**Driverless counterbalanced forklift for central stores**

**Who needs it, and why**
- Regional hospital supply centres and municipal stores, which buy by tender.
- Pallets must move between dock, floor and racking at night and at weekends, when there are no drivers.
- Their own mechanics look after the trucks, and bids are judged against published standards.

**What it must do**
- Carry 1,500 kg at a 500 mm load centre and lift it 3,000 mm.
- Raise the rated load to full height within 35 s.
- Travel at 1.2 m/s or more with the rated load.
- Work 5 hours in mixed duty, at a mean 1.2 kW, on one charge from a 24 V battery. It charges itself at a wall station, and by hand if it is flat.
- Take 800 x 1,200 and 1,000 x 1,200 mm pallets with 100 mm openings.

**Limits**
- No longer than 3.1 m with forks, and no wider than 1.3 m over everything.
- Pass a 2.5 m high doorway with the mast down, and work under a 4.5 m ceiling.
- Ride a 5 t goods lift with its load aboard.
- Dry, level, dusty concrete, indoors, among people on foot.

**Must fit**
- Fork carriage to ISO 2328 class 2A: 407 mm over the bars, and 76 mm from fork underside to lower bar. Buyers keep their own forks.
- Safety to ISO 3691-4.

**Service**
- Wheels, forks and battery are changed on site.
- A dead truck can be towed away.

**Volume and maker**
- 200 trucks a year.
- The maker is an industrial-truck builder with machining, sheet-metal, welding, gear-cutting, plastics and paint shops. It has regular suppliers of castings, forgings, mouldings, hydraulics, drives and electronics.

**Design reasoning**

**A load that hangs outside the wheels**

The load's centre lies 500 mm ahead of the fork face. With the load axle 160 mm behind that face, 1,500 kg x 0.66 m = 990 kg m tries to tip the truck. I want at least 1.4 times that from the truck itself, 1,386 kg m.

The distance from axle to fork face decides everything else. An axle behind the mast, say 300 mm further back, raises the load's moment to 1,440 kg m and shortens the truck's own lever. So the load wheels stand outboard, beside the mast, on stub axles.

The counterweight goes to the other end. Ten steel slabs in the nose weigh about 457 kg and lie 1.2 m behind the axle, which gives 550 kg m. The chassis is thick plate for the same reason: a 40 mm floor, 20 mm sides and a 20 mm mast bulkhead.

**Load wheels**

Laden, each load wheel carries an estimated 18 kN, and 21 kN when the truck brakes with a load off centre. The tyre is a bought 200 x 140 polyurethane press-on rated 2,380 kg. At 120 wide the same tyre would carry about 2,040 kg, less than the 2,140 kg that 21 kN means.

The axle is 42CrMo4. At the inner bearing's shoulder it is 50 mm thick, with the load 52 mm further out: 21 kN x 52 / 12,270 mm³ = 89 MPa.

**One steered drive wheel in the nose**

Driving both load wheels would give better grip under load. But only 77 mm lies between wheel and mast rail, and the width limit would add 63 mm a side, too little for a motor and gearbox. One steered and driven wheel on the centreline takes over, 1,160 mm behind the load axle.

- Traction: 2% rolling resistance and 0.25 m/s² on 4,330 kg, the heaviest estimate with load, take 1,930 N, or 241 N m at the 250 mm wheel. A 3 kW motor through 28:1 gives 250 N m, and 600 at peak. 3,000 rpm / 28 gives 1.4 m/s; the truck is set to 1.38.
- Steering on the spot: empty, the nose carries an estimated 15 kN. 0.6 x 15 kN x 80 / √8 mm = 255 N m. A 400 W servo, a 50:1 planetary gearbox and a 20-to-120 tooth gear pair give 330 N m at 60 degrees a second.

The drive unit is rigid on its plate. The two castors beside it are sprung, with 300 N each, so they steady the nose without lifting the drive wheel.

**Three metres of lift through a 2.5 m doorway**

A single-stage mast would stand over 3 m high. Two stages bring it down to 2,050 mm, and the sensor head on top to 2,240. A third stage would add chains and rollers for height we don't need. The floors are level, so the mast is fixed and has no tilt.

Full lift is the hard case. The load hangs 790 mm ahead of the chains, 11.6 kN m; carriage and ram offset bring that to about 14. The rollers between the stages are then 350 mm apart, so each side's rollers press with 14 / 0.35 / 2 = 20 kN. The outer rail, a 148 x 60 x 20 channel in S355, bends at 7 kN m / 162 cm³ = 43 MPa.

The outer mast's top rollers are small, 85 mm, and press with about 760 MPa. They run on welded bars of 450 HB wear steel.

**Two rams, two chains**

The rams lift the inner stage, and leaf chains pull the carriage at twice its speed. One central ram would push on the middle of the bridge between the inner rails. At the relief valve's limit that is 49 kN x 444 / 4 over 16,500 mm³, or 330 MPa, too near yield. Two 50 mm rams stand behind the rails instead.

Load, carriage and inner mast ask for 36 kN, or 91 bar over 3,927 mm². The relief valve opens at 125 bar. Fully out, a 40 mm rod stands about 1,670 mm above the barrel's collar and would buckle near 93 kN; it sees 24.5 at most. 12 L/min lifts the forks at 102 mm/s. Hose-burst valves at the rams hold the load if a hose tears.

**Carriage and forks**

The carriage bars follow ISO 2328, with notches 60 mm apart. The forks are bought forgings, 100 x 40 x 1,070. They stand at 620 mm over both for the wider pallets, and one notch inward, at 500, for 800 mm ones.

**Plate, profile and formed covers**

At 200 trucks a year the frames are cut plate and sawn profile, welded. Holes and seats that must line up are machined after welding: axle bores, mast threads and rod seats. The mast is shimmed plumb against its bulkhead and held by eight M16 screws in holes with 3 mm of float.

The nose and top covers are vacuum-formed ABS with 1.5 degrees of draft. The nose has rounded edges, a sunk seat for the control panel and round-ended grooves, which folded sheet can't follow, and injection tools of that size don't suit 200 sets.

**Seeing, stopping and wiring**

Two laser scanners cover the nose corners and a third looks along the forks. With the forks below 200 mm the carriage hides the third, so a fourth stands on top of the mast's far rail and looks down, 37 degrees forward of plumb. Its plane passes over the backrest and meets the floor 320 mm ahead of the fork tips. From 0.3 m/s the truck needs about 180 mm to stop, with 0.3 s to react and 0.5 m/s² of braking. Stop buttons, scanners and contact edge drop two contactors in series, the brake and the lift's holding valve.

Traction leads hang in a loop that takes up the steering. Carriage leads run in energy chains over the same sheaves as the leaf chains. Leads to the sensor head rise inside a mast stay, and the mast scanner's lead runs up outside the far rail. The truck's own charging strips stay dead until a contactor closes.

**Building and servicing it**

The chassis is welded, bored and painted, then gets counterweights and wheels. The drive unit is lowered through the deck as one piece; its 366 mm gear passes a 380 mm hole. The mast follows complete with carriage and rams, then forks, hydraulics, battery, electrics and covers.

For a tyre change the nose is jacked and its cover and hatch come off. The wheel is steered crossways and drops through the floor. The battery rolls out sideways through a door. The forks slide off the carriage's ends once the backrest's four screws are out.

**Check against the brief**

- Load and lift: 3,000 mm of stroke is met. At 2,830 kg, the summed mass of the pieces, the truck's moment is estimated at 1,780 kg m, 1.8 times the load's; stability at full height is to be tested.
- Lift time: met by calculation, 3,000 / 102 = 29 s of the 35 allowed.
- Speed: met nose first, 1.38 m/s against 1.2. Missed forks first with a load: the lightly loaded drive wheel grips only an estimated 2.7 kN, so the truck is held to 0.3 m/s. It also creeps with the forks below 200 mm, where the carriage hides the rear scanner, and above 500. Creeping blind, it could still crush someone, so the scanner on the mast watches the floor ahead of the fork tips. A load would hide that floor, so with one below 200 mm the controller bars running forks first: the truck brings a load up at 300 mm and lowers it at a stand. Still missed is the watch while it picks up a pallet, which then stands in the scanner's plane and hides whoever is behind it; the fields for that have to be worked out. Would it suit the stores to run loaded trucks nose first, and forks first only for the last metres?
- Running time: met by calculation with a new battery and with an aged one, to be tested. 5 h x 1.2 kW = 6 kWh would be 93% of the 6.48 kWh in 270 Ah, which would be drained almost flat when new and fall short when aged. The battery has 350 Ah, or 8.4 kWh, which aged to 80% still holds 6.7; the added cells replace ballast in its case, at a higher price. Charging at the wall and by hand is provided, to be tested.
- Size: met. 2,738 mm long (limit 3,100), 1,174 wide (1,300), 2,240 high (2,500), 4,010 raised (4,500).
- Goods lift: met. 2,500 kg is the working estimate, 4,000 with load. The pieces added up come nearer 2,830, or 4,330 with load, still within 5 t; the first truck must be weighed.
- Pallets and carriage: the carriage is met, with 407 mm over the bars and 76 from fork underside to lower bar. The 40 mm blades enter 100 mm openings, but the forks are moved by hand, so a change of their spacing needs a person, and at night there is none. Mixed widths stay open: either 500 mm must be shown to suit both, or the carriage needs a powered fork positioner. A buyer's own forks fit, but bring no tip sensors; a holder for these has yet to be drawn. Longer ones also shorten the mast scanner's watch: at 1,200 mm its plane meets the floor 190 mm ahead of their tips, barely more than the 180 needed to stop. For those the scanner must be tilted further forward, or the creep slowed.
- Dust: to be tested.
- ISO 3691-4: missed until the mast scanner's fields for picking up pallets are worked out; the rest is to be tested.
- Site service and towing: met for wheels, forks and battery. The brake has a hand release, and there are two towing eyes. Towing isn't shown for a truck that dies with its drive wheel turned: a way to set it straight without power has to be worked out. The mast must come off to change its own four rollers.

One more weak spot is the S355 rails. Under the larger rollers they see about 675 MPa of contact pressure, above the 590 or so where they first yield. The tracks will roll in, and oversize rollers take up the play; their life is to be tested. If they don't settle, they need bars of wear steel too.

The model that follows has the scanner on the mast, but not its fields for picking up pallets. We won't release the truck until they are worked out.

design.py (build123d, millimetres) builds the pieces and their assembly, and ends with product, the parts list, where each made piece names the folder of its shop programs. Its other words: bodies: what moves as one, the first standing still; joins: how the copies of a body hold; joints: a tree, each at 0 in the pose drawn; stops: copies that meet at the end of a range; couples: gears, screws, belts and cables; rolls: how it runs on the floor; springs: their two ends; cables: drawn only; order: each copy with the way it comes from, and how far; show: about six seconds of the product at work; along: threaded on before the wire is fixed; carries: the load of its use; yearly: how many are made in a year; spec: the ratings, loads, sizes and flows of such a product; drives: what moves each axis; tools: tool points with their payload; unit: two parts of one bought reducer or screw. Part 1 of 6:

FILE: design.py
"""Driverless counterbalanced stacker: 1,500 kg at 500 mm, 3,000 mm of lift. x runs along the forks; the nose is the -x end."""
import functools
import math

from build123d import *


SIDES = (-1, 1)
UP, DOWN, AHEAD, BACK = (0, 0, 1), (0, 0, -1), (1, 0, 0), (-1, 0, 0)
LOW, HIGH = (Align.CENTER, Align.CENTER, Align.MIN), (Align.CENTER, Align.CENTER, Align.MAX)
PITCH = {3: 0.5, 4: 0.7, 5: 0.8, 6: 1, 8: 1.25, 10: 1.5, 12: 1.75, 16: 2, 20: 2.5}  # ISO metric coarse
CLEAR = {3: 3.4, 4: 4.5, 5: 5.5, 6: 6.6, 8: 9, 10: 11, 12: 13.5, 16: 17.5, 20: 22}  # ISO 273 medium
BUTTON_HOLE, BUTTON_THREAD, BUTTON_DEPTH, SOCKET_HOLE, SOCKET_THREAD = 22.5, 22, 45, 16.5, 16  # IEC 60947-5-1 panel holes
PORT_D, PORT_PITCH, PORT_DEPTH, PORT_CORE, PORT_SEAT = 16.66, 1.337, 13, 15.25, 25  # G3/8
PRESS = 0.03  # interference of a bearing's seat
JIG_HOLE = 9  # holes that hold a plate on the mill
FLOOR_THREAD, CARRIER_THREAD, PIVOT_THREAD, FAN_THREAD, CASTOR_THREAD, LIMIT_THREAD = 15, 17, 12, 12, 20, 10  # depths
AXLE_TAP, ROD_THREADS, REST_THREAD, CAP_THREAD, STOP_THREAD, TIP_THREAD = 31, (28, 26), 26, 12, 20, 8  # depths


def sin(angle):
    return math.sin(math.radians(angle))


def cos(angle):
    return math.cos(math.radians(angle))


def tan(angle):
    return math.tan(math.radians(angle))


def circle_of(radius, count, first=0):
    return [(radius * cos(first + 360 * k / count), radius * sin(first + 360 * k / count)) for k in range(count)]


def corners(x, y, centre=(0, 0)):
    return [(centre[0] + a * x, centre[1] + b * y) for a in SIDES for b in SIDES]


# Chassis
HALF_W, SIDE_T = 505, 20
IN_Y = HALF_W - SIDE_T
BASE_Z, BASE_T, LEDGE, LEDGE_R = 48, 40, 36, 55
FLOOR_Z = BASE_Z + BASE_T
NOSE_X, NOSE_R = -1406, 2100
SKIRT_T, SKIRT_TOP, SKIRT_END_X, SKIRT_R, SKIRT_ARC = 10, 291, -1175, 130, 10.5
HATCH_ARC, HATCH_GAP, ROLL_END = 5.5, 1, 2  # degrees to each side of the middle; the seam; the flat at a rolled end
HATCH_LUG, HATCH_LUG_ARC, HATCH_SCREW, HATCH_THREAD = (32, 40, 12), 4.5, 18, 22
SIDE_REAR, SIDE_REAR_R = ((-380, 1232), (-215, 208)), 25  # the line of the side plate's raked edge, and the radius at its top
LEG_T, LEG_Z, LEG_TOP, BOSS_T, BOSS_R, BOSS_TOP = 50, 40, 208, 40, 70, 205
BOSS_Y, BOSS_TAIL = IN_Y - LEG_T, (-230, 185)  # the tail laps the leg
WALL_X, WALL_T, WALL_TOP = -410, 20, 1124  # the bulkhead that carries the mast
MID_X, MID_T, MID_CREST = -795, 10, (415, 1225)  # its crest carries the top cover
LEDGE_BAR, TRAY_Z = (25, 900, 12), 871
MID_WINDOW, MID_WINDOW_R, HARNESS_SLOT, HARNESS_Z = (872, 144, 1020), 24, (170, 56), 1062
CLAMP_AT, CLAMP, CLAMP_PITCH, CLAMP_ROWS = (-1000, 105, 948), (24, 80, 46), 64, ((14, 12), (34, 6))  # the traction leads' clamp; a row is height and diameter
HARNESS_ARM, HARNESS_ARM_T = (220, 56, 80), 6
FAN_Y, FAN_PITCH, FAN_HOLE, HORN_AT = 230, 71.5, 74, (-400, 830)
WELL_R, WHEEL_WELL, CASTOR_WELL, BATTERY_WELL = 205, (260, 270), (240, 944), (256, 740)
JACK_PAD, JACK_X, JACK_Y = (70, 50, 8), (-1295, -200), 505
SLING_HOLE, SLING_Y, SLING_Z = 22, 380, (1185, 1085)  # for 3.25 t shackles, to lash the truck or to sling it from a spreader; its centre of mass lies midway
TOW_Y, TOW_EYE, TOW_SHANK, TOW_THREAD = 130, (40, 72, 35), 30, 33  # DIN 580 M20: the eye's inside and outside, and its centre's height

# Load wheels
AXLE_X, WHEEL_D, WHEEL_W, WHEEL_Y, HUB_D = 30, 200, 140, 442, 164  # 18 kN on each, laden, and 21 braking with a long load off centre
AXLE_Z = WHEEL_D / 2
BAND_T, BAND_PRESS = 5, 0.09  # a press-on tyre's steel band, and the seat's oversize; the band's bore is sold a further 0.15 under size and drawn stretched
GUARD_R, GUARD_T, GUARD_W, GUARD_FROM, GUARD_ARC = 108, 4, 152, 184, 150
LEDGE_END_X, SIDE_END_X = AXLE_X - GUARD_R - GUARD_T - 3, AXLE_X - 55
WHEEL_BEARING, BEARING_Z, HUB_LIP_D, HUB_DISH = (50, 90, 20), (18, 102), 82, (132, 3)  # bearings 6210 C3, 84 apart
HUB_PRESS = 0.01  # the hub's seats are bored K7; the tyre's band closes them to N7
AXLE_D, AXLE_COLLAR, AXLE_WASHER, AXLE_LOCKNUT, SPACER_D = 60, 72, (74, 8), (68, 13), 60  # locknut KMK 10
CAP_D, CAP_DOME, CAP_BOLTS = 126, (78, 5), circle_of(53, 3, 110)
AXLE_SEAT = WHEEL_Y - BOSS_Y + BEARING_Z[0]
AXLE_NUT = WHEEL_Y - BOSS_Y + BEARING_Z[1] + WHEEL_BEARING[2]
BORE_CLIP_T, BORE_GROOVE_W, BORE_GROOVE = 2.5, 2.65, 75  # DIN 472 for 72
PIN_CLIP_T, PIN_GROOVE_W, PIN_GROOVE = 1.5, 1.6, 33  # DIN 471 for 35
ROLLER_CLIP_T, ROLLER_GROOVE_W, ROLLER_GROOVE = 1.75, 1.85, 37.5  # DIN 471 for 40

# Bumper and scanners
CARRIER_T, CARRIER_H, CARRIER_Z, EDGE_DEPTH = 6, 36, 66, 30
CARRIER_SCREW_X = (-1250, -880, -510, -140)
EDGE_WIRE_AT, EDGE_WIRE_HOLE, SKIRT_HOLE = (-1160, 100), JIG_HOLE, 16
SCANNER_AT, SCANNER_Z, SCANNER_PITCH, SCANNER_FOOT, SCANNER_WIRE_Z = (-1347, 504), 115, 76, 5, 112
REAR_SCANNER_X, DRAW_WIRE_AT, DRAW_WIRE_PITCH, TEE_X, TEE_PITCH = -48, (-95, 100), 76, -215, 56

# Covers
COVER_T, COVER_Z, TOP_Z, SEAM_X, COVER_END_X, BAND_Z = 3.7, 293, 1232, -1130, -412, 1128
BEVEL, EDGE_R, SLOPE, BROW_Z, DRAFT, GAP, SEAM_GAP, GLUE = 66, 18, 48, 1030, 1.5, 2, 1, 0.15
RIM_X, ARCH = -1177, ((SEAM_X, 1060), (-1082, 1111), (-1010, BAND_Z))  # the covers' edge along the side plate
SHOULDER = ((-1390, 249, 1046), (-1366, 392, 962), (-1160, HALF_W, 1166))
CHEEKS = ((250, 57, 110), (1240, 132, 22))  # height, cut off the corner, radius
MASK, MASK_DEPTH, MASK_FADE_Z, MASK_ANGLE = ((148, 752), (200, 874), (300, 816), (300, 400)), 18, 490, 31
BEAD_R, BEAD_DEPTH, RIDGE_R, VALLEY_R = 22, 3.5, 10, 8
SHOULDER_BEADS = [((290 + 39 * k, 1042 - 20 * k), (357 + 39 * k, 1188 - 35 * k)) for k in range(3)]
NOSE_BEADS = [(342 + 34 * k, 342 - 10 * k, 540 - 33 * k) for k in range(3)]
WINDOW_Z, WINDOW_W, WINDOW_H, WINDOW_T, PANE_ANGLE, LENS_HOLE = 823, 76, 84, 2, 14, 25
MOUNT, MOUNT_T, MOUNT_PITCH = (70, 50), 12, 56
NOSE_SCREW_Z, TOP_SCREWS, STRIP_T, STRIP_W, SCREW_INSET = (398, 660, 922), ((-1112, 1104), (-920, 1143), (-700, 1143), (-480, 1143)), 8, 28, 15
GUTTER, GUTTER_LAP, GUTTER_SHOULDER, GUTTER_STEP, SEAM_SEAL, CREST_SEAL = (54, 760, 6), 26, -2, 3, (16, 4), 4.7  # under the seam between the covers
PANEL = Plane((NOSE_X, 0, BROW_Z), x_dir=(0, -1, 0), z_dir=(-sin(SLOPE), 0, cos(SLOPE)))
RECESS, RECESS_DEPTH, RECESS_ANGLE, PANEL_T = ((228, 40), (290, 262)), 9, 36, 3
PANEL_EDGE, PANEL_OPENING = ((216, 55), (270, 247)), ((46, 62), (58, 89), (196, 89), (214, 236))
PANEL_SCREWS = [(side * u, v) for side in SIDES for u, v in ((198, 70), (245, 232))]
SCREEN_V, SCREEN, SCREEN_BODY, SCREEN_GLASS, SCREEN_STUDS = 168, (206, 136), (172, 114), (156, 88), (95, 52)
BUTTON_U, BUTTON_V, SOCKET_U, SOCKET_V = 176, (112, 166, 212), 27, 80

# Doors and side fittings
DOOR_X, DOOR_Z, DOOR_W, DOOR_H, DOOR_T, DOOR_GAP, HINGE_GAP = -425, 521, 340, 636, 2, 3, 5
PIVOT, PIVOT_D, LATCH_X, CAM_REACH, CAM_GRIP, DOOR_STOP = 11, 8, -710, 72, SIDE_T + 0.6, (26, 50, 8, 630)
FITTING_WALL, FITTING_POCKET = 4, 44  # 22 mm fittings clamp 6 at most
FITTING_Z, KEY_X, AMBER_X, STOP_X = 1020, -990, -828, -620
LENS_FLUTES, LENS_FLUTE, LATCH_SEAM, LATCH_SCOOP = 18, 4, 44, 20
LINK_AT, LINK, LINK_PITCH = (-1010, 806), (76, 62, 34), 56
CHARGER_AT, CHARGER, CHARGER_SCREWS, CHARGER_STRIP = (-915, 473), (156, 96, 18), (60, 0), 26
CHARGER_BUSH, CHARGER_STUD, CABLE_LUG, LUG_ANGLE, CONE_WASHER = 8, 36, (19, 40, 3), 45, (10.5, 23, 2.5)  # bush and stud past the side plate; the lug's width, reach and thickness; DIN 6796

# Drive unit
DRIVE_X, DRIVE_D, DRIVE_W, RIM_D, RIM_BORE, RIM_WEB, RIM_PILOT = -1130, 250, 80, 200, 176, (30, 44), 60
RIM_SCREWS = circle_of(46, 5)
MODULE, WHEEL_TEETH, PINION_TEETH, BACKLASH = 3, 120, 20, 0.15
GEAR_Z, GEAR_T, GEAR_BORE, GEAR_RECESS, PINION_T, PINION_BORE, KEY_W, KEY_TOP = 298, 25, 110, 2, 32, 22, 6, 13.8  # DIN 6885 key
PINION_X, PINION_Z = DRIVE_X + MODULE * (WHEEL_TEETH + PINION_TEETH) / 2, GEAR_Z - 3
GEAR_JIG = circle_of(155, 4)
SLEW_ID, SLEW_MID, SLEW_OD, SLEW_H, SLEW_STEP = 210, 268, 330, 38, 7
SLEW_Z = GEAR_Z + GEAR_T - GEAR_RECESS
INNER_BOLTS, OUTER_BOLTS, MOTOR_BOLTS, STEER_BOLTS = circle_of(120, 8, 22.5), circle_of(152, 8, 22.5), circle_of(91, 4, 45), circle_of(55, 4, 45)
PLATE_T, PLATE_RECESS, PLATE_SIZE, PLATE_HOLE, STEER_PILOT = 25, 3, (-205, 285, 215), 266, 80
DECK_T, DECK_HOLE = 25, 380
DECK_TOP = SLEW_Z + SLEW_STEP + SLEW_H - PLATE_RECESS
PLATE_TOP = DECK_TOP + PLATE_T
PLATE_BOLTS = [(x, side * 185) for x in (-175, 255) for side in SIDES]
DECK_EDGE = ((-1350, 330), (-1335, 400), (-1255, 478), (-1170, IN_Y))
ARM_Z, ARM_T, ARM_REACH, ARM_W, SPACER = 403, 8, 210, 30, (22, 5)
BUFFER_AT, BUFFER, POST_H, LIMIT_AT, SWITCH_PITCH, SWITCH_H, SWITCH_SINK = (42, 198), (21, 30, 20), 40, (20, 160), 26, 12, 4  # the arm trips a switch 2 degrees past 90, and meets a post at 3.5
MOTOR_H, BRAKE_H, ENCODER_H, PLANET_H, SERVO_H, SERVO_BOLTS = 270, 56, 34, 104, 130, circle_of(35, 4, 45)
HELICAL_RATIO, BEVEL_RATIO, PLANET_RATIO = 4, 7, 50
ANGLE_AT, ANGLE_HOLE, ANGLE_PITCH, ANGLE_H = 39, 68, 90, 62  # the steering angle's encoder meshes 13 teeth round from the pinion
LIFTING_HOLES = ((-80, 185), (130, -185))  # for M12 eye bolts

# Castors, counterweights, battery and power pack
CASTOR_Y, CASTOR_D, CASTOR_TRAIL, CASTOR_BOLTS = 358, 125, 40, corners(40, 62)
SWING_AT, SWING, CASTOR_SPRING = (-85, -128), 6, (-52, -136, 36, 70)  # the arm's pivot and its degrees of travel; the spring's x, z, diameter and length
BLOCK, ROD_PITCH, ROD_DEPTH = (220, 200, 120), 150, 40
BLOCK_Z = DECK_TOP - DECK_T - BLOCK[2]
SLAB_T, SLABS, SLAB_X, SLAB_Y = 80, 5, -1015, 238
BATTERY_X, BATTERY_Z, BATTERY, BATTERY_BOLT_X, BATTERY_BOLT_Y = -602, 220, (300, 810, 560), 100, 428
BED_ROLLER, BED_SHAFT, BED_FLATS, BED_Y = (50, 240), 14, 10, [180 * k for k in range(-2, 3)]
GUIDE_GAP, GUIDE_T, GUIDE_TOP, SILL, SILL_Y, PACKER = 304, 8, 250, (70, 20), 443, (230, 30, 12)
SILL_TOP, OUT_STOP, OUT_TRAVEL = BATTERY_Z - PACKER[2], (135, 462), 300  # a screw's head stops the battery while it still lies on three rollers
PACK_X, PACK_Z, PACK_BOLTS, HOSE_Z, HOSE_HOLE = -915, 750, corners(76, 30), 820, 36
PACK_SHELF, PACK_SHELF_T, PACK_SHELF_BOLTS = (220, 115, 160), 8, corners(55, 18, (0, 675))

# Control bay: x, y, length, width, height, sockets along x and y
TRAY_X, TRAY, TRAY_BOLT_Y, FOOT_T, SOCKET_H = (MID_X + MID_T + WALL_X) / 2, (368, 876, 8), 420, 5, 10
TRAY_TOP, TRAY_BOLTS = TRAY_Z + TRAY[2], corners(WALL_X - LEDGE_BAR[0] / 2 - TRAY_X, TRAY_BOLT_Y)
DEVICES = {
    "Main fuse": (-512, 388, 130, 76, 40, 3, 2),
    "Main contactor": (-683, 388, 130, 66, 80, 3, 1),
    "Second contactor": (-512, 105, 130, 66, 80, 3, 1),
    "Charge contactor": (-683, -378, 130, 66, 80, 3, 2),
    "Traction controller": (-683, 248, 160, 190, 70, 4, 3),
    "Pump controller": (-512, 248, 160, 190, 70, 4, 3),
    "Steering drive": (-683, 98, 150, 80, 45, 5, 2),
    "Converter": (-512, -360, 150, 80, 45, 5, 2),
    "Safety controller": (-512, -40, 160, 170, 70, 5, 6),
    "Computer": (-683, -220, 160, 200, 60, 4, 2),
    "Network switch": (-512, -230, 160, 130, 40, 4, 2),
}
BOARD_AT, BOARD, BOARD_HOLES, BOARD_SPACER = (-683, -32), (140, 100, 1.6), corners(65, 45), 10
BOARD_PLUGS = [(x, y) for y in (43, -43) for x in (-46, -23, 0, 23, 46)]

# Mast: heights are given with the forks down
LIFT, FORK_UP = 3000, 700
MAST_UP = FORK_UP / 2
MAST_TOP, MAST_Y, RAIL_X, RAIL_W, RAIL_D, RAIL_T = 2050, 365, -80, 148, 60, 20
RAIL_BACK = RAIL_X - RAIL_W / 2
INNER_Y, INNER_Z = MAST_Y - RAIL_D - 3, 95
TRACK, TRACK_Z, TOP_ROLLER_SHIFT = (20, 40), 230, 10.5
END_STOP, END_STOP_BOLTS = (RAIL_W, 40, 10), [(k * (RAIL_W - RAIL_T) / 2, 0) for k in SIDES]
TIE_T, TIE_Y, TIE_END_X, TIE_BACK, TIE_IN, TIE_CORNER, TIE_IN_CORNER = 35, 402, -42, -300, -245, (80, 72), (45, 40)
TIE_Z = (1630, MAST_TOP - TIE_T)
BRACKET_Z, FLANGE, FLANGE_BOLTS = (285, 965), (930, 130, 25), corners(432, 40)
FLANGE_HOLE, FLANGE_WASHER, SHIM_T, MAST_SHIM_W = 22, (17, 40, 6), 3, 60  # 3 of float each way; washers ISO 7349; shims of 0.5 to 6 are picked at the fitting
FLANGE_X = WALL_X + WALL_T + SHIM_T
DUCT_AT, DUCT, DUCT_HOLE = (-270, -170), (40, 2), 24
STAY_WALL, STAY_Z, STAY_HOLE, STAY_HOLE_Z = 4, BRACKET_Z[1] + TIE_T / 2, 22, 1078  # the stays are as wide as the duct
INNER_TIE, INNER_TIE_Z, BRIDGE_BACK, BRIDGE_Y = (20, 560, 95), (112, 1017), -235, 255
ROLLER_D, TOP_ROLLER_D, ROLLER_W, ROLLER_BORE, PIN_COLLAR, PIN_SPIGOT, PIN_HOLE = 107.4, 85, 32, 40, (55, 4), 39.9, 40
PIN_L, PLUG, PLUG_PROUD, PLUG_THREAD, PLUG_KEY, KEY_HOLE = 40, (24, 18), 2.5, 21, 10, 14  # thrust plugs M24 x 1.5, set 2.5 either way
FOOT_ROLLER_Z, TOP_ROLLER_Z, CARRIAGE_ROLLER_Z = 150, 2000, (165, 480)
TRACK_X = RAIL_X + TOP_ROLLER_SHIFT - TOP_ROLLER_D / 2 - 0.3 - TRACK[0] / 2
SHEAVE_X, SHEAVE_Z, SHEAVE_Y, SHEAVE_D, SHEAVE_W, CHAIN_R = -155, 1935, 211, 130, 68, 55
ANCHOR_X, CHAIN_X, CHAIN_BAR_SHIFT = SHEAVE_X - CHAIN_R, SHEAVE_X + CHAIN_R, 10
CHAIN_H = 15  # leaf chain and energy chain are equally high, and run at one pitch radius
TRACK_D = 2 * CHAIN_R - CHAIN_H
CHAIN_GROOVE, LEAD_GROOVE = (7, 31), (38, 64)
TRACK_ROOT = 1  # the radius to each side of the hardened track
KEEPER, KEEPER_GAP, KEEPER_ANGLES = (10, 90), 3, (70, 140)  # a chain is five times as high as the gap over the flanges
SHEAVE_BEARING, SHEAVE_LIP, PIN_D = (35, 72, 17), (64, 3), 35  # bearing 6207 C3
SHEAVE_RELIEF = (SHEAVE_BEARING[1] + 0.6, SHEAVE_LIP[1], 2)  # the grinding wheel's run-out: diameter, from, width
HANGER_T, HANGER_Z, HANGER_FRONT = 20, 1760, -120
HANGER_Y = INNER_Y - RAIL_D - HANGER_T
SHEAVE_COLLAR = (44, HANGER_Y - SHEAVE_Y + SHEAVE_LIP[1])
CHAIN_Y, LEAD_Y = (SHEAVE_Y - (groove[0] + groove[1]) / 2 for groove in (CHAIN_GROOVE, LEAD_GROOVE))
ANCHOR_T, ANCHOR_FRONT, ANCHOR_SEAT_Y, ANCHOR_BOLTS, ANCHOR_THREAD, CLEVIS_H, NUT_H = 20, -182, (196, 264), ((-275, 214), (-275, 246)), 23, 48, 14.8
ANCHOR_STUD, ANCHOR_TRAVEL, JAM_NUT_H, SPLIT_PIN, WIRE_END_H = 96, 16, 8, (4, 7), 16  # the split pin's hole, and its distance from the stud's end
SLACK_Y, SLACK_Z, SLACK_SWITCH, SLACK_PLATE, SLACK_BOLTS = 240, 1765, (31, 78, 30), (40, 80, 6), [(k * 10, -50) for k in SIDES]  # about the lever's shaft; EN 50047
SLACK_LEVER, SLACK_ANGLE, SLACK_ROLLER = 50, 35, (18, 12)  # the taut chain holds the lever that far above level
SLACK_X = ANCHOR_X - CHAIN_H / 2 - SLACK_ROLLER[0] / 2 - SLACK_LEVER * cos(SLACK_ANGLE)
LADDER_W, LADDER_BAND, LADDER_PITCH, LADDER_SLIT, LADDER_LINKS, LEAD_D = 24, 4, 30, 5, (5, 1), 7  # the energy chain; links at its fixed and its moving end
HOLDER, END_BRACKET, END_BRACKET_FLOOR, END_SCREW_Z, COMB = (50, 100, 8), (66, 106), 3, (76, 92), (8, 12, 2)  # heights are from the holder's foot
TENSIONER_SCREW, TENSIONER, TENSIONER_FREE, TENSIONER_COILS, STUD_PITCH = (16, 120), (21, 1.6, 97), 137, 14, 1.5  # the spring's outside, wire and fitted length: 26 N, 46 at the end of the take-up
TAKE_UP, CUP_D, CUP_FLOOR = 30, 28, 3  # the stretch of the leaf chains that is followed before their anchors are reset
RAM_X, RAM_Y, BARREL_D, BARREL_BORE, ROD_D = -196, 320, 60, 50, 40
COLLAR_Z, COLLAR_PITCH, COLLAR, RAM_BRACKET = 1608, 70, (39, 92, 20), (104, 40, 10)  # the collar's radius, width and thickness
COLLAR_THREAD, COLLAR_FLOAT, RAM_SHIM_W, COLLAR_WASHER = 21, 3, 30, (10.5, 20, 2)
FOOT_H, PORT_Z, PISTON_H, PISTON_STUD = 60, 30, 40, (20, 24)
SHOE_T, SHOE_R, SHOE_REACH, SHOE_ANGLE, SHOE_THREAD, SHOE_SINK, FOOT_THREAD = 10, 33, 50, 228, 26, 27, 18
GLAND_PILOT, GLAND_THREAD, GLAND_HEAD, WIPER_D, WIPER_W = 12, (54, 25), 18, 48, 4
FOOT_Z = FLOOR_Z + SHOE_T
PISTON_Z = FOOT_Z + FOOT_H
GLAND_Z = PISTON_Z + PISTON_H + LIFT / 2
LUG_Z, LUG_T, LUG_R, LUG_SEAT = 1765, 40, 33, 12
ROD_L = LUG_Z + LUG_SEAT - PISTON_Z - PISTON_H
HEIGHT_SWITCH_Z, SWITCH_PLATE, SWITCH_PLATE_X, HEIGHT_SWITCH_X = (1700, 430), (92, 70, 4), -6, 17
HEIGHT_SWITCH, HEIGHT_SWITCH_BOLTS = (32, 56), corners(11, 22)
SCAN_TILT, SCAN_BRACKET, SCAN_BRACKET_T, SCAN_BRACKET_Y = 37, (50, 68, 100), 8, 400  # the mast scanner's degrees forward of plumb; its bracket's foot, seat and width

# Carriage and forks; ISO 2328 class 2A: 407 over the bars, a lip of 16 x 13, 76 under the lower bar
FORK_X, FORK_Y, FORK_Z, FORK_L, FORK_W, FORK_T, FORK_H, FORK_TIP, FORK_TAPER = 190, 260, 20, 1070, 100, 40, 548, 24, 560
BAR_L, BAR_H, BAR_T, LIP, CARRIAGE_H = 780, 80, 40, (16, 13), 407
LIP_SLOPE, LIP_ROOT = 20, 3
BAR_X, BAR_Z = FORK_X - FORK_T - BAR_T, FORK_Z + 76
BAR_TOP = BAR_Z + CARRIAGE_H
NOTCH, NOTCH_Y = (16, 10), (FORK_Y - 120, FORK_Y - 60, FORK_Y, FORK_Y + 60)  # the second suits EUR pallets
HOOK, HOOK_PLAY, LOCK_X, LOCK_D = (38, 80, 33), (1, 2), -9, 15  # play in the throat and in height
CHEEK_T, CHEEK_Y, CHEEK_BACK, CHEEK_Z, CHAIN_BAR, CHAIN_BAR_Z = 25, 214, -117, (100, 525), (70, 25), 225
TIP_POCKET, FORK_GROOVE = (44, 14, 14), (6, 6)
REST_T, REST_W, REST_TOP, REST_R, REST_STEP, REST_JOINT = 8, 40, 1010, 40, (636, 668), 704
SLAT_W, SLAT_Y = 25, [160 * (k - 1.5) for k in range(4)]
SENSOR_PLATE, CARRIAGE_DEVICES = (150, 5), {"Fork camera": 352, "Pallet switch": 78, "Carriage junction": 290}  # the switch looks 18 over the blades

# Sensor head
HEAD_EDGE, HEAD_Z, HEAD_H, HEAD_T, HEAD_R, HEAD_FLOOR_T, HEAD_LID_T = ((-250, 205), (-405, 205), (-510, 40)), 2090, 94, 2, 10, 5, 3
RISER_X, RISER, RISER_BOLT_Y = -275, (40, 280), 100
HEAD_POSTS, LAMP_Y = [(x, side * y) for x, y in ((-305, 165), (-465, 55)) for side in SIDES], 130
LIDAR_X, LIDAR_BOLTS, LIDAR_HOLE, SPOT_X, TERMINAL_AT = -378, corners(30, 30), 60, -456, (-335, -100)
SPOT_WIRE_X, SPOT_WIRE_HOLE = SPOT_X + 25, 10
CANOPY_X, CANOPY_W, CANOPY_Z, CANOPY_T, CANOPY_TAB, CANOPY_BOLTS = -541, 304, 2240, 4, (90, 90), ((-28, 2162), (28, 2162))


def at(x, y, z, axis=UP, along=None):
    return Plane((x, y, z), x_dir=along, z_dir=axis).location


def out(side):
    return (0, side, 0)


def upright(side, y, thickness, z=0):
    """Places a plate drawn in (x, z) between y and y + thickness on that side."""
    return at(0, y + thickness if side > 0 else -y, z, (0, -1, 0), AHEAD)


def across(x, z=0):
    """Places a plate drawn in (y, z) with its back at x."""
    return at(x, 0, z, AHEAD, (0, 1, 0))


def mirrored(half):
    """A closed outline from its +y half."""
    return [*half, *[(x, -y) for x, y in reversed(half)]]


def outline(points):
    """A polygon in the open sketch; a third number rounds that corner."""
    flat = [p[:2] for p in points]
    area = sum(a[0] * b[1] - b[0] * a[1] for a, b in zip(flat, flat[1:] + flat[:1]))
    face = Face(Wire.make_polygon(flat if area > 0 else flat[::-1]))
    for x, y, radius in (p for p in points if len(p) > 2):
        face = face.fillet_2d(radius, [face.vertices().sort_by_distance((x, y, 0))[0]])
    add(face)


def plate(points, thickness, z=0):
    with BuildSketch(Plane.XY.offset(z)) as sketch:
        outline(points)
    extrude(sketch.sketch, amount=thickness)


def turned(profile, plane=Plane.XY, mode=Mode.ADD):
    """Revolves (diameter, height) points about the plane's normal."""
    section = Face(Wire.make_polygon([plane.from_local_coords((d / 2, 0, z)) for d, z in profile]))
    revolve(section, Axis(plane.origin, plane.z_dir), mode=mode)


def disc(diameter, start, end, place=Location(), mode=Mode.ADD):
    with Locations(place * Pos(0, 0, start)):
        Cylinder(diameter / 2, end - start, align=LOW, mode=mode)


def block(x, y, z, radius=0, mode=Mode.ADD):
    """A box between the pairs x, y and z, with its upright edges rounded."""
    solid = Solid.make_box(x[1] - x[0], y[1] - y[0], z[1] - z[0], Plane((x[0], y[0], z[0])))
    add(solid.fillet(radius, solid.edges().filter_by(Axis.Z)) if radius else solid, mode=mode)


def holes(points, diameter):
    with Locations(*points):
        Hole(diameter / 2)


def tapped(places, size, depth):
    """Blind threads that run against each place's z; the drill goes three pitches deeper."""
    with Locations(*places):
        Cylinder(size / 2, depth, align=HIGH, mode=Mode.SUBTRACT)
        Cylinder(round(size - PITCH[size], 1) / 2, depth + 3 * PITCH[size], align=HIGH, mode=Mode.SUBTRACT)


def pull(moves, depth):
    """The line at that depth from the outside of a strip that runs along x and bends up; moves are flats, or (angle, outside radius)."""
    place, edges = Location(), []
    for move in moves:
        if isinstance(move, tuple):
            steps = [place * Pos(0, 0, move[1]) * Rot(0, -move[0] * share, 0) * Pos(0, 0, -move[1]) for share in (0, 0.5, 1)]
        else:
            steps = [place, place * Pos(move, 0, 0)]
        points = [(step * Pos(0, 0, depth)).position for step in steps]
        edges.append(Edge.make_three_point_arc(*points) if len(points) == 3 else Edge.make_line(*points))
        place = steps[-1]
    return edges


def strip(moves, thickness, width, place=Location()):
    """Bent sheet of that section, centred on y."""
    outer, inner = pull(moves, 0), pull(moves, thickness)
    ends = [Edge.make_line(outer[0] @ 0, inner[0] @ 0), Edge.make_line(outer[-1] @ 1, inner[-1] @ 1)]
    add(place * Pos(0, -width / 2, 0) * Solid.extrude(Face(Wire(outer + inner + ends)), (0, width, 0)))


def folds(points, radius):
    """The moves of a strip whose outside faces meet at these points."""
    legs = [Vector(b) - Vector(a) for a, b in zip(points, points[1:])]
    angles = [a.get_angle(b) for a, b in zip(legs, legs[1:])]
    cuts = [0, *[radius * tan(angle / 2) for angle in angles], 0]
    moves = [legs[0].length - cuts[1]]
    for k, angle in enumerate(angles, 1):
        moves += [(angle, radius), legs[k].length - cuts[k] - cuts[k + 1]]
    return moves


def round_nose(end_x, inset, radius):
    """The moves of a band that runs from end_x round the nose and back, inset from the body's outline."""
    half, front = HALF_W - inset, NOSE_R - inset
    flat = (half - front * sin(SKIRT_ARC) - radius * (1 - sin(SKIRT_ARC))) / cos(SKIRT_ARC)
    side = end_x - (NOSE_X + NOSE_R - (front - radius) * cos(SKIRT_ARC) + flat * sin(SKIRT_ARC))
    corner = (90 - SKIRT_ARC, radius)
    return [side, corner, flat, (2 * SKIRT_ARC, front), flat, corner, side]


def tube(width, height, wall, length):
    with BuildSketch() as section:
        RectangleRounded(width, height, 2 * wall)
        RectangleRounded(width - 2 * wall, height - 2 * wall, wall, mode=Mode.SUBTRACT)
    extrude(section.sketch, amount=length)


def gear_face(teeth):
    """Involute teeth, 20 degrees, one of them on +x."""
    pitch = MODULE * teeth / 2
    base, root, tip = pitch * cos(20), pitch - 1.25 * MODULE, pitch + MODULE

    def flank(radius, centre, side):
        pressure = math.acos(min(base / radius, 1))
        half = (math.pi * MODULE / 2 - BACKLASH) / (2 * pitch) + tan(20) - math.radians(20) - math.tan(pressure) + pressure
        return Vector(radius, 0).rotate(Axis.Z, centre + side * math.degrees(half))

    start, edges = max(base, root), []
    radii = (start, (start + tip) / 2 - 0.5, tip)
    for centre in (360 * k / teeth for k in range(teeth)):
        for side in SIDES:
            edges.append(Edge.make_three_point_arc(*[flank(r, centre, side) for r in radii]))
            if start > root:
                edges.append(Edge.make_line(flank(root, centre, side), flank(start, centre, side)))
        edges.append(Edge.make_line(flank(tip, centre, -1), flank(tip, centre, 1)))
        edges.append(Edge.make_line(flank(root, centre, 1), flank(root, centre + 360 / teeth, -1)))
    return Face(Wire(edges))


# ---------------------------------------------------------------- covers


def nose_x(y):
    return NOSE_X + NOSE_R - math.sqrt(NOSE_R**2 - y**2)


def rim_x(z):
    return RIM_X + (SEAM_X - RIM_X) * (z - COVER_Z) / (ARCH[0][1] - COVER_Z)


def flank(side):
    """The nose cover's side wall, drafted toward the nose."""
    return Plane((SEAM_X, side * HALF_W, 0), x_dir=(cos(DRAFT), side * sin(DRAFT), 0), z_dir=(-sin(DRAFT), side * cos(DRAFT), 0))


def band(side):
    """The top cover's side wall, drafted upward."""
    return Plane((0, side * HALF_W, BAND_Z), x_dir=AHEAD, z_dir=(0, side * cos(DRAFT), sin(DRAFT)))


def on_wall(wall, x, z):
    """The place on a side wall at that x and z."""
    normal, offset = wall.z_dir, Vector(x, 0, z) - wall.origin
    return at(x, -offset.dot(normal) / normal.Y, z, normal)


def shoulder(side):
    a, b, c = (Vector(x, side * y, z) for x, y, z in SHOULDER)
    return Plane(a, x_dir=b - a, z_dir=(b - a).cross(c - a) * -side)


def nose_plan(z, cut, radius, inset):
    y = HALF_W - cut
    half = [(nose_x(y), y), *[(x, on_wall(flank(1), x, 0).position.Y) for x in (nose_x(HALF_W) + cut, SEAM_X + 60)]]
    with BuildSketch(Plane.XY.offset(z)) as plan:
        with BuildLine():
            ThreePointArc((nose_x(y), -y), (NOSE_X, 0), half[0])
            Polyline(mirrored(half))
        make_face()
        fillet(plan.vertices().filter_by(lambda v: v.X < SEAM_X), radius)
        if inset:
            offset(amount=-inset)
    return plan.sketch


def creases(solid, wanted):
    """The edges at which two faces meet at an angle."""
    meeting = {}
    for face in solid.faces():
        for edge in face.edges():
            meeting.setdefault(edge, []).append(face)
    pairs = [(edge, faces) for edge, faces in meeting.items() if len(faces) == 2 and edge.length > 0.01 and wanted(edge.center())]
    return [edge for edge, (a, b) in pairs if a.normal_at(edge @ 0.5).get_angle(b.normal_at(edge @ 0.5)) > 10]


def grown(points, by):
    """An anticlockwise polygon with its sides moved outward."""
    moved = []
    for a, b, c in zip(points[-1:] + points, points, points[1:] + points[:1]):
        u, v = ((Vector(q) - Vector(p)).normalized().cross(Vector(UP)) for p, q in ((a, b), (b, c)))
        moved.append(Vector(b) + (u + v) * (by / (1 + u.dot(v))))
    return moved


def both_halves(half):
    """An anticlockwise outline from its right half."""
    return [*half, *[(-u, v) for u, v in reversed(half)]]


def dish(plane, rim, above, depth, angle, inset):
    """A hollow with sloping walls under that rim, as seen from inside a skin of thickness inset."""
    wires = [plane.offset(h) * Wire.make_polygon(grown(rim, h / tan(angle) + inset / sin(angle))) for h in (above, -depth - inset)]
    return Solid.make_loft(wires, ruled=True)


def bead(start, end, inset):
    """A groove with round ends."""
    with BuildPart() as groove:
        with BuildSketch(Plane((start + end) / 2, x_dir=end - start, z_dir=(end - start).cross(Vector(AHEAD)))):
            SlotCenterToCenter((end - start).length, 2 * (BEAD_R + inset))
            split(bisect_by=Plane.XZ)
        revolve(axis=Axis(start, end - start))
    return groove.part


def face_plane(x, z=0):
    return Plane((x, 0, z), x_dir=(0, -1, 0), z_dir=BACK)


def mask(inset):
    """The sunk field under the nose's zigzag step; it fades out toward the skirt."""
    lean = math.degrees(math.atan(MASK_DEPTH / (MASK[0][1] - MASK_FADE_Z)))
    with BuildPart() as field:
        add(dish(face_plane(NOSE_X + 16), both_halves(MASK[::-1]), 18, 32 - inset, MASK_ANGLE, inset))
        with Locations(Location((NOSE_X, 0, MASK_FADE_Z), (0, lean, 0)) * Pos(NOSE_R, 0, 0)):
            Cylinder(NOSE_R - inset, 1200, mode=Mode.SUBTRACT)
        fillet(creases(field.part, lambda p: p.X > NOSE_X - 1.9 and p.Z > MASK_FADE_Z - 40), VALLEY_R + inset)
    return field.part


@functools.cache
def nose_form(inset):
    """The nose as a solid, that far under its outer skin."""
    facets = [PANEL, Plane((SEAM_X, 0, TOP_Z), z_dir=(-tan(DRAFT), 0, 1)), Plane((NOSE_X, 0, COVER_Z - 20), z_dir=(-tan(DRAFT), 0, -1))]
    for side in SIDES:
        facets += [shoulder(side), Plane((SEAM_X, side * (HALF_W - BEVEL), TOP_Z), z_dir=(-2 * tan(DRAFT), side, 1))]
    with BuildPart() as form:
        loft([nose_plan(*cheek, inset) for cheek in CHEEKS], ruled=True)
        for facet in facets:
            split(bisect_by=facet.offset(-inset), keep=Keep.BOTTOM)
        fillet(creases(form.part, lambda p: p.Z > COVER_Z and p.X < SEAM_X + 50), EDGE_R - inset)
        recess = dish(PANEL, both_halves(RECESS), 3, RECESS_DEPTH, RECESS_ANGLE, inset)
        add(recess.fillet(VALLEY_R + inset, creases(recess, lambda p: PANEL.to_local_coords(p).Z < 2)), mode=Mode.SUBTRACT)
        for side in SIDES:
            slope, proud = shoulder(side), BEAD_R - BEAD_DEPTH
            for ends in SHOULDER_BEADS:
                points = [slope.intersect(Axis((0, side * y, z), AHEAD)) + slope.z_dir * proud for y, z in ends]
                add(bead(*points, inset), mode=Mode.SUBTRACT)
            for y, *heights in NOSE_BEADS:
                add(bead(*[Vector(nose_x(y) - proud, side * y, z) for z in heights], inset), mode=Mode.SUBTRACT)
        fillet(creases(form.part, lambda p: p.Z > COVER_Z and p.X < SEAM_X + 50), RIDGE_R - inset)
        add(mask(inset), mode=Mode.SUBTRACT)
        pane = both_halves([(WINDOW_W / 2 + 10, side * (WINDOW_H / 2 + 10)) for side in SIDES])
        add(dish(face_plane(NOSE_X, WINDOW_Z), pane, 1, WINDOW_T, PANE_ANGLE, inset), mode=Mode.SUBTRACT)
    return form.part


@functools.cache
def top_form(inset):
    """The top as a solid, that far under its outer skin."""
    facets = [Plane((COVER_END_X, 0, BAND_Z), z_dir=(1, 0, tan(DRAFT))), Plane((SEAM_X - 12, 0, TOP_Z), z_dir=(-1, 0, tan(DRAFT)))]
    facets += [Plane((COVER_END_X - BEVEL, 0, TOP_Z), z_dir=(1, 0, 1))]
    for side in SIDES:
        facets += [band(side), Plane((0, side * (HALF_W - BEVEL), TOP_Z), z_dir=(0, side, 1))]
    with BuildPart() as form:
        block((SEAM_X - 50, COVER_END_X + 50), (-HALF_W - 50, HALF_W + 50), (ARCH[0][1] - 40, TOP_Z - inset))
        for facet in facets:
            split(bisect_by=facet.offset(-inset), keep=Keep.BOTTOM)
        fillet(creases(form.part, lambda p: p.Z > ARCH[0][1] and p.X > SEAM_X), EDGE_R - inset)
    return form.part


NOSE_FRAME = Plane((SEAM_X, 0, COVER_Z), x_dir=UP, z_dir=BACK)
TOP_FRAME = Plane((SEAM_X, 0, BAND_Z))
NOSE_SCREWS = [on_wall(flank(side), rim_x(z) - SCREW_INSET, z) for side in SIDES for z in NOSE_SCREW_Z]
BAND_SCREWS = [on_wall(band(side), x, z) for side in SIDES for x, z in TOP_SCREWS]
PANEL_SEAT = PANEL.offset(-RECESS_DEPTH)
PANEL_FACE = PANEL_SEAT.offset(PANEL_T).location
NOSE_HOLES = [NOSE_FRAME.location.inverse() * place for place in (*NOSE_SCREWS, *[PANEL_SEAT.location * Pos(*p) for p in PANEL_SCREWS])]
TOP_HOLES = [TOP_FRAME.location.inverse() * place for place in BAND_SCREWS]


def under_arch(gap):
    """A face, drawn in (x, z), of what lies below the top cover's edge, less a gap."""
    with BuildLine() as edge:
        arc = ThreePointArc(*[(x + gap * sin(turn), z - gap * cos(turn)) for (x, z), turn in zip(ARCH, (60, 30, 0))])
        Polyline(arc @ 1, (0, BAND_Z - gap), (0, 0), ((arc @ 0).X, 0), arc @ 0)
    return Face(edge.wire())


@functools.cache
def make_nose_cover():
    """Vacuum formed; the walls along the pull have draft"""
    local = NOSE_FRAME.location.inverse()
    with BuildPart() as cover:
        add(local * nose_form(0))
        add(local * nose_form(COVER_T), mode=Mode.SUBTRACT)
        split(bisect_by=Plane.XY)
        split(bisect_by=Plane.YZ)
        split(bisect_by=Plane((0, 0, SEAM_X - RIM_X), z_dir=(SEAM_X - RIM_X, 0, ARCH[0][1] - COVER_Z)))
        extrude(panel_opening(), amount=SEAM_X - NOSE_X, dir=UP, mode=Mode.SUBTRACT)
        with Locations(*NOSE_HOLES):
            Hole(CLEAR[6] / 2, 2 * COVER_T)
        holes([(WINDOW_Z - COVER_Z, 0)], LENS_HOLE)
    return cover.part


def panel_opening():
    """The opening behind the control panel, seen along the nose cover's pull."""
    points = [NOSE_FRAME.to_local_coords(PANEL_SEAT.from_local_coords((u, v, 0))) for u, v in both_halves(PANEL_OPENING)]
    opening = Face(Wire.make_polygon([(p.X, p.Y, 0) for p in points]))
    return opening.fillet_2d(6, opening.vertices())


@functools.cache
def make_top_cover():
    local = TOP_FRAME.location.inverse()
    with BuildPart() as cover:
        add(local * top_form(0))
        add(local * top_form(COVER_T), mode=Mode.SUBTRACT)
        split(bisect_by=Plane.YZ.offset(SEAM_GAP))
        extrude(local * Plane.XZ.location * under_arch(0), amount=HALF_W + 20, both=True, mode=Mode.SUBTRACT)
        with Locations(*TOP_HOLES):
            Hole(CLEAR[6] / 2, 2 * COVER_T)
    return cover.part


NOSE_STRIP_Z = (SKIRT_TOP + 85, ARCH[0][1] - 40)
NOSE_STRIP_HOLES = [((rim_x(z) - SCREW_INSET - SEAM_X) / cos(DRAFT), z) for z in NOSE_SCREW_Z]
TOP_STRIP_HOLES = [(x, (z - BAND_Z) / cos(DRAFT)) for x, z in TOP_SCREWS]
CAMERA_BOLTS = [(side * MOUNT_PITCH / 2, 0) for side in SIDES]


@functools.cache
def make_nose_strip():
    """Takes the nose cover's screws"""
    low, high = NOSE_STRIP_Z
    with BuildPart() as piece:
        plate([(rim_x(z) - SEAM_X + dx, z) for z, dx in ((low, GAP - 0.3), (high, GAP - 0.3), (high, -STRIP_W), (low, -STRIP_W))], STRIP_T, -STRIP_T / 2)
        holes(NOSE_STRIP_HOLES, 5)
    return piece.part


@functools.cache
def make_top_strip():
    """Takes the top cover's screws"""
    with BuildPart() as piece:
        with BuildSketch(Plane.XY.offset(-STRIP_T / 2)):
            outline([(SEAM_X + 4, 0), (TOP_SCREWS[-1][0] + 20, 0), (TOP_SCREWS[-1][0] + 20, STRIP_W, 4), (SEAM_X + 4, STRIP_W, 4)])
            outline([(SEAM_X + 4, 0), (ARCH[2][0], 0), (ARCH[2][0], -60), (SEAM_X + 4, -60)])
            add(Pos(0, -BAND_Z) * under_arch(GAP - 0.3), mode=Mode.SUBTRACT)
        extrude(amount=STRIP_T)
        holes(TOP_STRIP_HOLES, 5)
    return piece.part


@functools.cache
def make_seam_gutter():
    """Bonded under the nose cover's rear edge; its step carries the top cover on a foam seal, and leads drips off to the sides"""
    with BuildPart() as piece:
        block((-GUTTER_LAP, GUTTER[0] - GUTTER_LAP), (-GUTTER[1] / 2, GUTTER[1] / 2), (-GUTTER[2], 0))
        block((GUTTER_SHOULDER, GUTTER[0]), (-GUTTER[1], GUTTER[1]), (-GUTTER_STEP, 0), mode=Mode.SUBTRACT)
    return piece.part


@functools.cache
def make_foam_strip(width, length, height):
    with BuildPart() as piece:
        Box(width, length, height, align=LOW)
    return piece.part


@functools.cache
def make_control_panel():
    with BuildPart() as piece:
        plate([(u, v, 12) for u, v in both_halves(PANEL_EDGE)], PANEL_T)
        with BuildSketch():
            with Locations((0, SCREEN_V)):
                RectangleRounded(SCREEN_BODY[0] + 1, SCREEN_BODY[1] + 1, 2)
        extrude(amount=PANEL_T, mode=Mode.SUBTRACT)
        holes(corners(*SCREEN_STUDS, (0, SCREEN_V)), CLEAR[4])
        holes([(side * BUTTON_U, v) for side in SIDES for v in BUTTON_V], BUTTON_HOLE)
        holes([(side * SOCKET_U, SOCKET_V) for side in SIDES], SOCKET_HOLE)
        holes(PANEL_SCREWS, CLEAR[5])
    return piece.part


@functools.cache
def make_camera_window():
    with BuildPart() as piece:
        plate([(u, v, 3) for u, v in both_halves([(WINDOW_W / 2, -WINDOW_H / 2), (WINDOW_W / 2, WINDOW_H / 2)])], WINDOW_T)
    return piece.part


@functools.cache
def make_camera_mount():
    """Bonded inside the nose"""
    with BuildPart() as piece:
        block(*[(-size / 2, size / 2) for size in MOUNT], (0, MOUNT_T), 4)
        holes([(0, 0)], LENS_HOLE)
        holes(CAMERA_BOLTS, 4)
    return piece.part


# ---------------------------------------------------------------- chassis

SKIRT_MOVES = [*round_nose(SKIRT_END_X, 0, SKIRT_R)[:3], (SKIRT_ARC - HATCH_ARC - math.degrees((2 * ROLL_END + HATCH_GAP) / NOSE_R), NOSE_R), ROLL_END]
HATCH_MOVES = [ROLL_END, (2 * HATCH_ARC, NOSE_R), ROLL_END]
CARRIER_MOVES = round_nose(LEDGE_END_X, -LEDGE - CARRIER_T, LEDGE_R + CARRIER_T)
CORNER_SCANNERS = [at(SCANNER_AT[0], side * SCANNER_AT[1], FLOOR_Z, UP, (-cos(51), side * sin(51), 0)) for side in SIDES]
SCANNERS = [*CORNER_SCANNERS, at(REAR_SCANNER_X, 0, FLOOR_Z, UP, AHEAD)]
SCANNER_BOLTS = [tuple((place * Pos(0, side * SCANNER_PITCH / 2, 0)).position)[:2] for place in SCANNERS for side in SIDES]
FLOOR_BOLTS = [(DRAW_WIRE_AT[0] + side * DRAW_WIRE_PITCH / 2, DRAW_WIRE_AT[1]) for side in SIDES] + [(TEE_X + side * TEE_PITCH / 2, 0) for side in SIDES]

SHOE_BOLTS = [(RAM_X + SHOE_REACH * cos(SHOE_ANGLE), side * (RAM_Y + SHOE_REACH * sin(SHOE_ANGLE))) for side in SIDES]
CARRIER_BOLTS = [at(x, side * (HALF_W + LEDGE), CARRIER_Z, out(side)) for side in SIDES for x in CARRIER_SCREW_X]
TOW_EYES = [at(RAIL_X + RAIL_W / 2, side * TOW_Y, BASE_Z + BASE_T / 2, AHEAD, out(1)) for side in SIDES]
HATCH_LUGS = [Location((NOSE_X + NOSE_R, 0, FLOOR_Z), (0, 0, -side * HATCH_LUG_ARC)) * Pos(SKIRT_T + 0.1 - NOSE_R, 0, 0) for side in SIDES]
HATCH_BOLTS = [tuple((lug * Pos(HATCH_SCREW, 0, 0)).position)[:2] for lug in HATCH_LUGS]


def nose_band(end_x, inset, z, side=-1):
    """Places a band that starts at end_x on that side."""
    return at(end_x, side * (HALF_W - inset), z, out(-side), BACK)


@functools.cache
def make_base_plate():
    rim = nose_band(LEDGE_END_X, -LEDGE, 0) * Wire(pull(round_nose(LEDGE_END_X, -LEDGE, LEDGE_R), 0))
    tongue = mirrored([(LEDGE_END_X, -HALF_W - LEDGE), (LEDGE_END_X, -MAST_Y - 20), (RAIL_X + RAIL_W / 2, -MAST_Y - 20)])
    with BuildPart() as piece:
        with BuildSketch():
            with BuildLine():
                add(rim)
                Polyline(tongue)
            make_face()
            with Locations((DRIVE_X, 0)):  # the wells of drive wheel and castors
                Circle(WELL_R, mode=Mode.SUBTRACT)
                RectangleRounded(*CASTOR_WELL, 14, mode=Mode.SUBTRACT)
                RectangleRounded(*WHEEL_WELL, 20, align=(Align.MAX, Align.CENTER), mode=Mode.SUBTRACT)  # the drive wheel is drawn off its hub into this, and let down
            with Locations((BATTERY_X, 0)):  # open under the battery's rollers
                RectangleRounded(*BATTERY_WELL, 30, mode=Mode.SUBTRACT)
        extrude(amount=BASE_T)
        tapped([(x, y, BASE_T) for x, y in SHOE_BOLTS], 12, SHOE_THREAD)
        tapped([(x, y, BASE_T) for x, y in FLOOR_BOLTS + SCANNER_BOLTS], 5, FLOOR_THREAD)
        tapped([Pos(0, 0, -BASE_Z) * place for place in CARRIER_BOLTS], 6, CARRIER_THREAD)
        tapped([Pos(0, 0, -BASE_Z) * place for place in TOW_EYES], 20, TOW_THREAD)
        tapped([(x, y, BASE_T) for x, y in HATCH_BOLTS], 10, HATCH_THREAD)
    return piece.part


@functools.cache
def make_jacking_pad():
    """Stands 6 under the contact edge, so that a toe jack or a shipping skid bears on steel"""
    with BuildPart() as piece:
        Box(*JACK_PAD, align=HIGH)
    return piece.part


DOOR_MID_X = DOOR_X - (DOOR_W + DOOR_GAP - HINGE_GAP) / 2
PIVOT_X, PIVOT_Y = DOOR_X - PIVOT, HALF_W - PIVOT
LINK_BOLTS = [(LINK_AT[0] + k * LINK_PITCH / 2, LINK_AT[1]) for k in SIDES]
CHARGER_BOLTS = [(CHARGER_AT[0] + k * CHARGER_SCREWS[0], CHARGER_AT[1]) for k in SIDES]
FAR_JIG = [EDGE_WIRE_AT, (LEDGE_END_X - 65, AXLE_Z + 30)]  # the first takes the contact edge's lead


def pivot_holes(side):
    return [at(PIVOT_X, DOOR_Z + end * (DOOR_H / 2 + DOOR_GAP), SIDE_T - PIVOT if side < 0 else PIVOT, (0, -end, 0)) for end in SIDES]


def fitting_pockets(side):
    """On the plate's inner face."""
    return [at(x, FITTING_Z, 0, DOWN) for x in (KEY_X, AMBER_X, STOP_X)] if side < 0 else [at(x, FITTING_Z, SIDE_T) for x in (AMBER_X, STOP_X)]


def side_plate(side):
    """The plate drawn in (x, z); its outer face is z = SIDE_T on the -y side and z = 0 on the other."""
    with BuildPart() as piece:
        with BuildSketch() as sketch:
            edge = [(SKIRT_END_X, FLOOR_Z), (SKIRT_END_X, COVER_Z), (rim_x(TOP_Z) + GAP, TOP_Z)]
            outline([*edge, *SIDE_REAR, (SIDE_END_X, LEG_TOP), (SIDE_END_X, FLOOR_Z)])
            with Locations((AXLE_X, AXLE_Z)):  # the mudguard is welded into this arch
                Circle(GUARD_R + GUARD_T + 0.1, mode=Mode.SUBTRACT)
            cover = Face(Wire.make_polygon([(SEAM_X + GAP * sin(60), ARCH[0][1] - GAP), (0, ARCH[0][1] - GAP), (0, TOP_Z), (SEAM_X + GAP * sin(60), TOP_Z)]))
            add(cover - under_arch(GAP), mode=Mode.SUBTRACT)
            fillet(sketch.vertices().sort_by_distance((*SIDE_REAR[0], 0))[0], SIDE_REAR_R)
            with Locations((DOOR_MID_X, DOOR_Z)):
                RectangleRounded(DOOR_W + DOOR_GAP + HINGE_GAP, DOOR_H + 2 * DOOR_GAP, 3, mode=Mode.SUBTRACT)
        extrude(amount=SIDE_T)
        with Locations(*fitting_pockets(side)):
            CounterBoreHole(BUTTON_HOLE / 2, FITTING_POCKET / 2, SIDE_T - FITTING_WALL)
        tapped(pivot_holes(side), 6, PIVOT_THREAD)
        if side < 0:
            holes([LINK_AT, *[(CHARGER_AT[0], CHARGER_AT[1] + k * CHARGER_STRIP) for k in SIDES]], BUTTON_HOLE)
            holes(LINK_BOLTS, 5)
            holes(CHARGER_BOLTS, 6)
        else:
            holes(FAR_JIG, JIG_HOLE)
    return piece.part


@functools.cache
def make_near_side_plate():
    return side_plate(-1)


@functools.cache
def make_far_side_plate():
    return side_plate(1)


@functools.cache
def make_leg_plate():
    """Ends in the mudguard's arch, as the side plate does."""
    with BuildPart() as piece:
        with BuildSketch():
            outline([(WALL_X + WALL_T, FLOOR_Z), (WALL_X + WALL_T, LEG_TOP), (SIDE_END_X, LEG_TOP), (SIDE_END_X, FLOOR_Z)])
            with Locations((AXLE_X, AXLE_Z)):
                Circle(GUARD_R + GUARD_T + 0.1, mode=Mode.SUBTRACT)
        extrude(amount=LEG_T)
    return piece.part


BOSS_JIG = [(x, (FLOOR_Z + BOSS_TAIL[1]) / 2) for x in (BOSS_TAIL[0] + 40, AXLE_X - BOSS_R)]


@functools.cache
def make_axle_boss():
    """Carries the axle; both seats are bored in one line through the welded chassis."""
    (tail, waist), back, front = BOSS_TAIL, AXLE_X - BOSS_R, AXLE_X + BOSS_R
    with BuildPart() as piece:
        plate([(tail, FLOOR_Z), (tail, waist, 20), (back, waist, 10), (back + 15, BOSS_TOP, 30), (front, BOSS_TOP, BOSS_R), (front, LEG_Z, 50), (LEDGE_END_X, LEG_Z), (LEDGE_END_X, FLOOR_Z)], BOSS_T)
        holes([(AXLE_X, AXLE_Z)], AXLE_D)
        holes(BOSS_JIG, JIG_HOLE)
    return piece.part


GUARD_MOVES = [ROLL_END, (GUARD_ARC, GUARD_R + GUARD_T), ROLL_END]


@functools.cache
def make_mudguard():
    with BuildPart() as piece:
        strip(GUARD_MOVES, GUARD_T, GUARD_W)
    return piece.part


SKIRT_MID_Z, SKIRT_H = (FLOOR_Z + SKIRT_TOP) / 2, SKIRT_TOP - FLOOR_Z
SKIRTS = [nose_band(SKIRT_END_X, 0, SKIRT_MID_Z, side) for side in SIDES]
SCANNER_WIRES = [scanner * at(-37.7, 0, SCANNER_WIRE_Z - FLOOR_Z, AHEAD) for scanner in CORNER_SCANNERS]
SKIRT_HOLES = [skirt.inverse() * wire for skirt, wire in zip(SKIRTS, SCANNER_WIRES)]
HATCH_PLACE = Location((NOSE_X + NOSE_R, 0, SKIRT_MID_Z), (0, 0, HATCH_ARC)) * at(-NOSE_R, -ROLL_END, 0, AHEAD, out(1))


def nose_skirt(hole):
    with BuildPart() as piece:
        strip(SKIRT_MOVES, SKIRT_T, SKIRT_H)
        with Locations(hole):
            Hole(SKIRT_HOLE / 2, 2 * SKIRT_T)  # the scanner's lead
    return piece.part


@functools.cache
def make_near_nose_skirt():
    return nose_skirt(SKIRT_HOLES[0])


@functools.cache
def make_far_nose_skirt():
    return nose_skirt(SKIRT_HOLES[1])


@functools.cache
def make_nose_hatch():
    """Lies flush between the skirts; behind it are the steering gear and, steered 90 degrees, the drive wheel's screws."""
    with BuildPart() as piece:
        strip(HATCH_MOVES, SKIRT_T, SKIRT_H)
    return piece.part


@functools.cache
def make_hatch_lug():
    """Its screw is reached from above once the nose cover is off"""
    with BuildPart() as piece:
        Box(*HATCH_LUG, align=(Align.MIN, Align.CENTER, Align.MIN))
        holes([(HATCH_SCREW, 0)], CLEAR[10] + HATCH_GAP)
    return piece.part


@functools.cache
def make_mast_bulkhead():
    with BuildPart() as piece:
        with BuildSketch():
            outline([(-IN_Y, FLOOR_Z), (IN_Y, FLOOR_Z), (IN_Y, WALL_TOP), (-IN_Y, WALL_TOP)])
            with Locations((0, HARNESS_Z)):
                SlotOverall(*HARNESS_SLOT, mode=Mode.SUBTRACT)
        extrude(amount=WALL_T)
        holes(MAST_BOLTS, 16)
        holes([(side * SLING_Y, SLING_Z[1]) for side in SIDES], SLING_HOLE)
        holes([(0, HOSE_Z)], HOSE_HOLE)
        holes([(side * FAN_Y, HARNESS_Z) for side in SIDES], FAN_HOLE)
        tapped([at(y, z, 0, DOWN) for y, z in FAN_BOLTS], 4, FAN_THREAD)
    return piece.part


MAST_BOLTS = [(y, z + level) for level in BRACKET_Z for y, z in FLANGE_BOLTS]
FAN_BOLTS = [(side * FAN_Y + k * FAN_PITCH / 2, HARNESS_Z + k * FAN_PITCH / 2) for side in SIDES for k in SIDES]
HORN_BOLTS = [(HORN_AT[0], HORN_AT[1] + k * 48) for k in SIDES]
HARNESS_ARM_BOLTS = [(CLAMP_AT[1] + k * 22, CLAMP_AT[2] - 40) for k in SIDES]


@functools.cache
def make_middle_bulkhead():
    with BuildPart() as piece:
        with BuildSketch():
            outline(both_halves([(IN_Y, FLOOR_Z), (IN_Y, WALL_TOP), MID_CREST]))
            with Locations((0, MID_WINDOW[2])):
                RectangleRounded(*MID_WINDOW[:2], MID_WINDOW_R, mode=Mode.SUBTRACT)
        extrude(amount=MID_T)
        holes([(0, HOSE_Z)], HOSE_HOLE)
        holes([(side * SLING_Y, SLING_Z[0]) for side in SIDES], SLING_HOLE)
        holes(PACK_SHELF_BOLTS + HARNESS_ARM_BOLTS, 8)
        holes(HORN_BOLTS, 5)
    return piece.part


RODS = [(DRIVE_X + k * ROD_PITCH / 2, side * CASTOR_Y) for side in SIDES for k in SIDES]
ANGLE_AXIS = circle_of(PINION_X - DRIVE_X, 1, ANGLE_AT)[0]


@functools.cache
def make_deck():
    """Carries drive unit and counterweights"""
    with BuildPart() as piece:
        with BuildSketch():
            outline(mirrored([*DECK_EDGE, (MID_X, IN_Y)]))
            with Locations((DRIVE_X, 0)):
                Circle(DECK_HOLE / 2, mode=Mode.SUBTRACT)
            with Locations((PINION_X, 0)):
                Circle(STEER_PILOT / 2 + 8, mode=Mode.SUBTRACT)
            with Locations((DRIVE_X + ANGLE_AXIS[0], ANGLE_AXIS[1])):
                Circle(ANGLE_HOLE / 2 + 6, mode=Mode.SUBTRACT)
        extrude(amount=DECK_T)
        holes([(DRIVE_X + x, y) for x, y in PLATE_BOLTS], 12)
        holes(RODS, CLEAR[20])
    return piece.part


@functools.cache
def make_tray_ledge():
    """Carries the electrical plate"""
    with BuildPart() as piece:
        Box(*LEDGE_BAR, align=HIGH)
        holes([(0, side * TRAY_BOLT_Y) for side in SIDES], 6)
    return piece.part


BED_Z, BED_END = BATTERY_Z - BED_ROLLER[0] / 2, SILL_Y + SILL[0] / 2
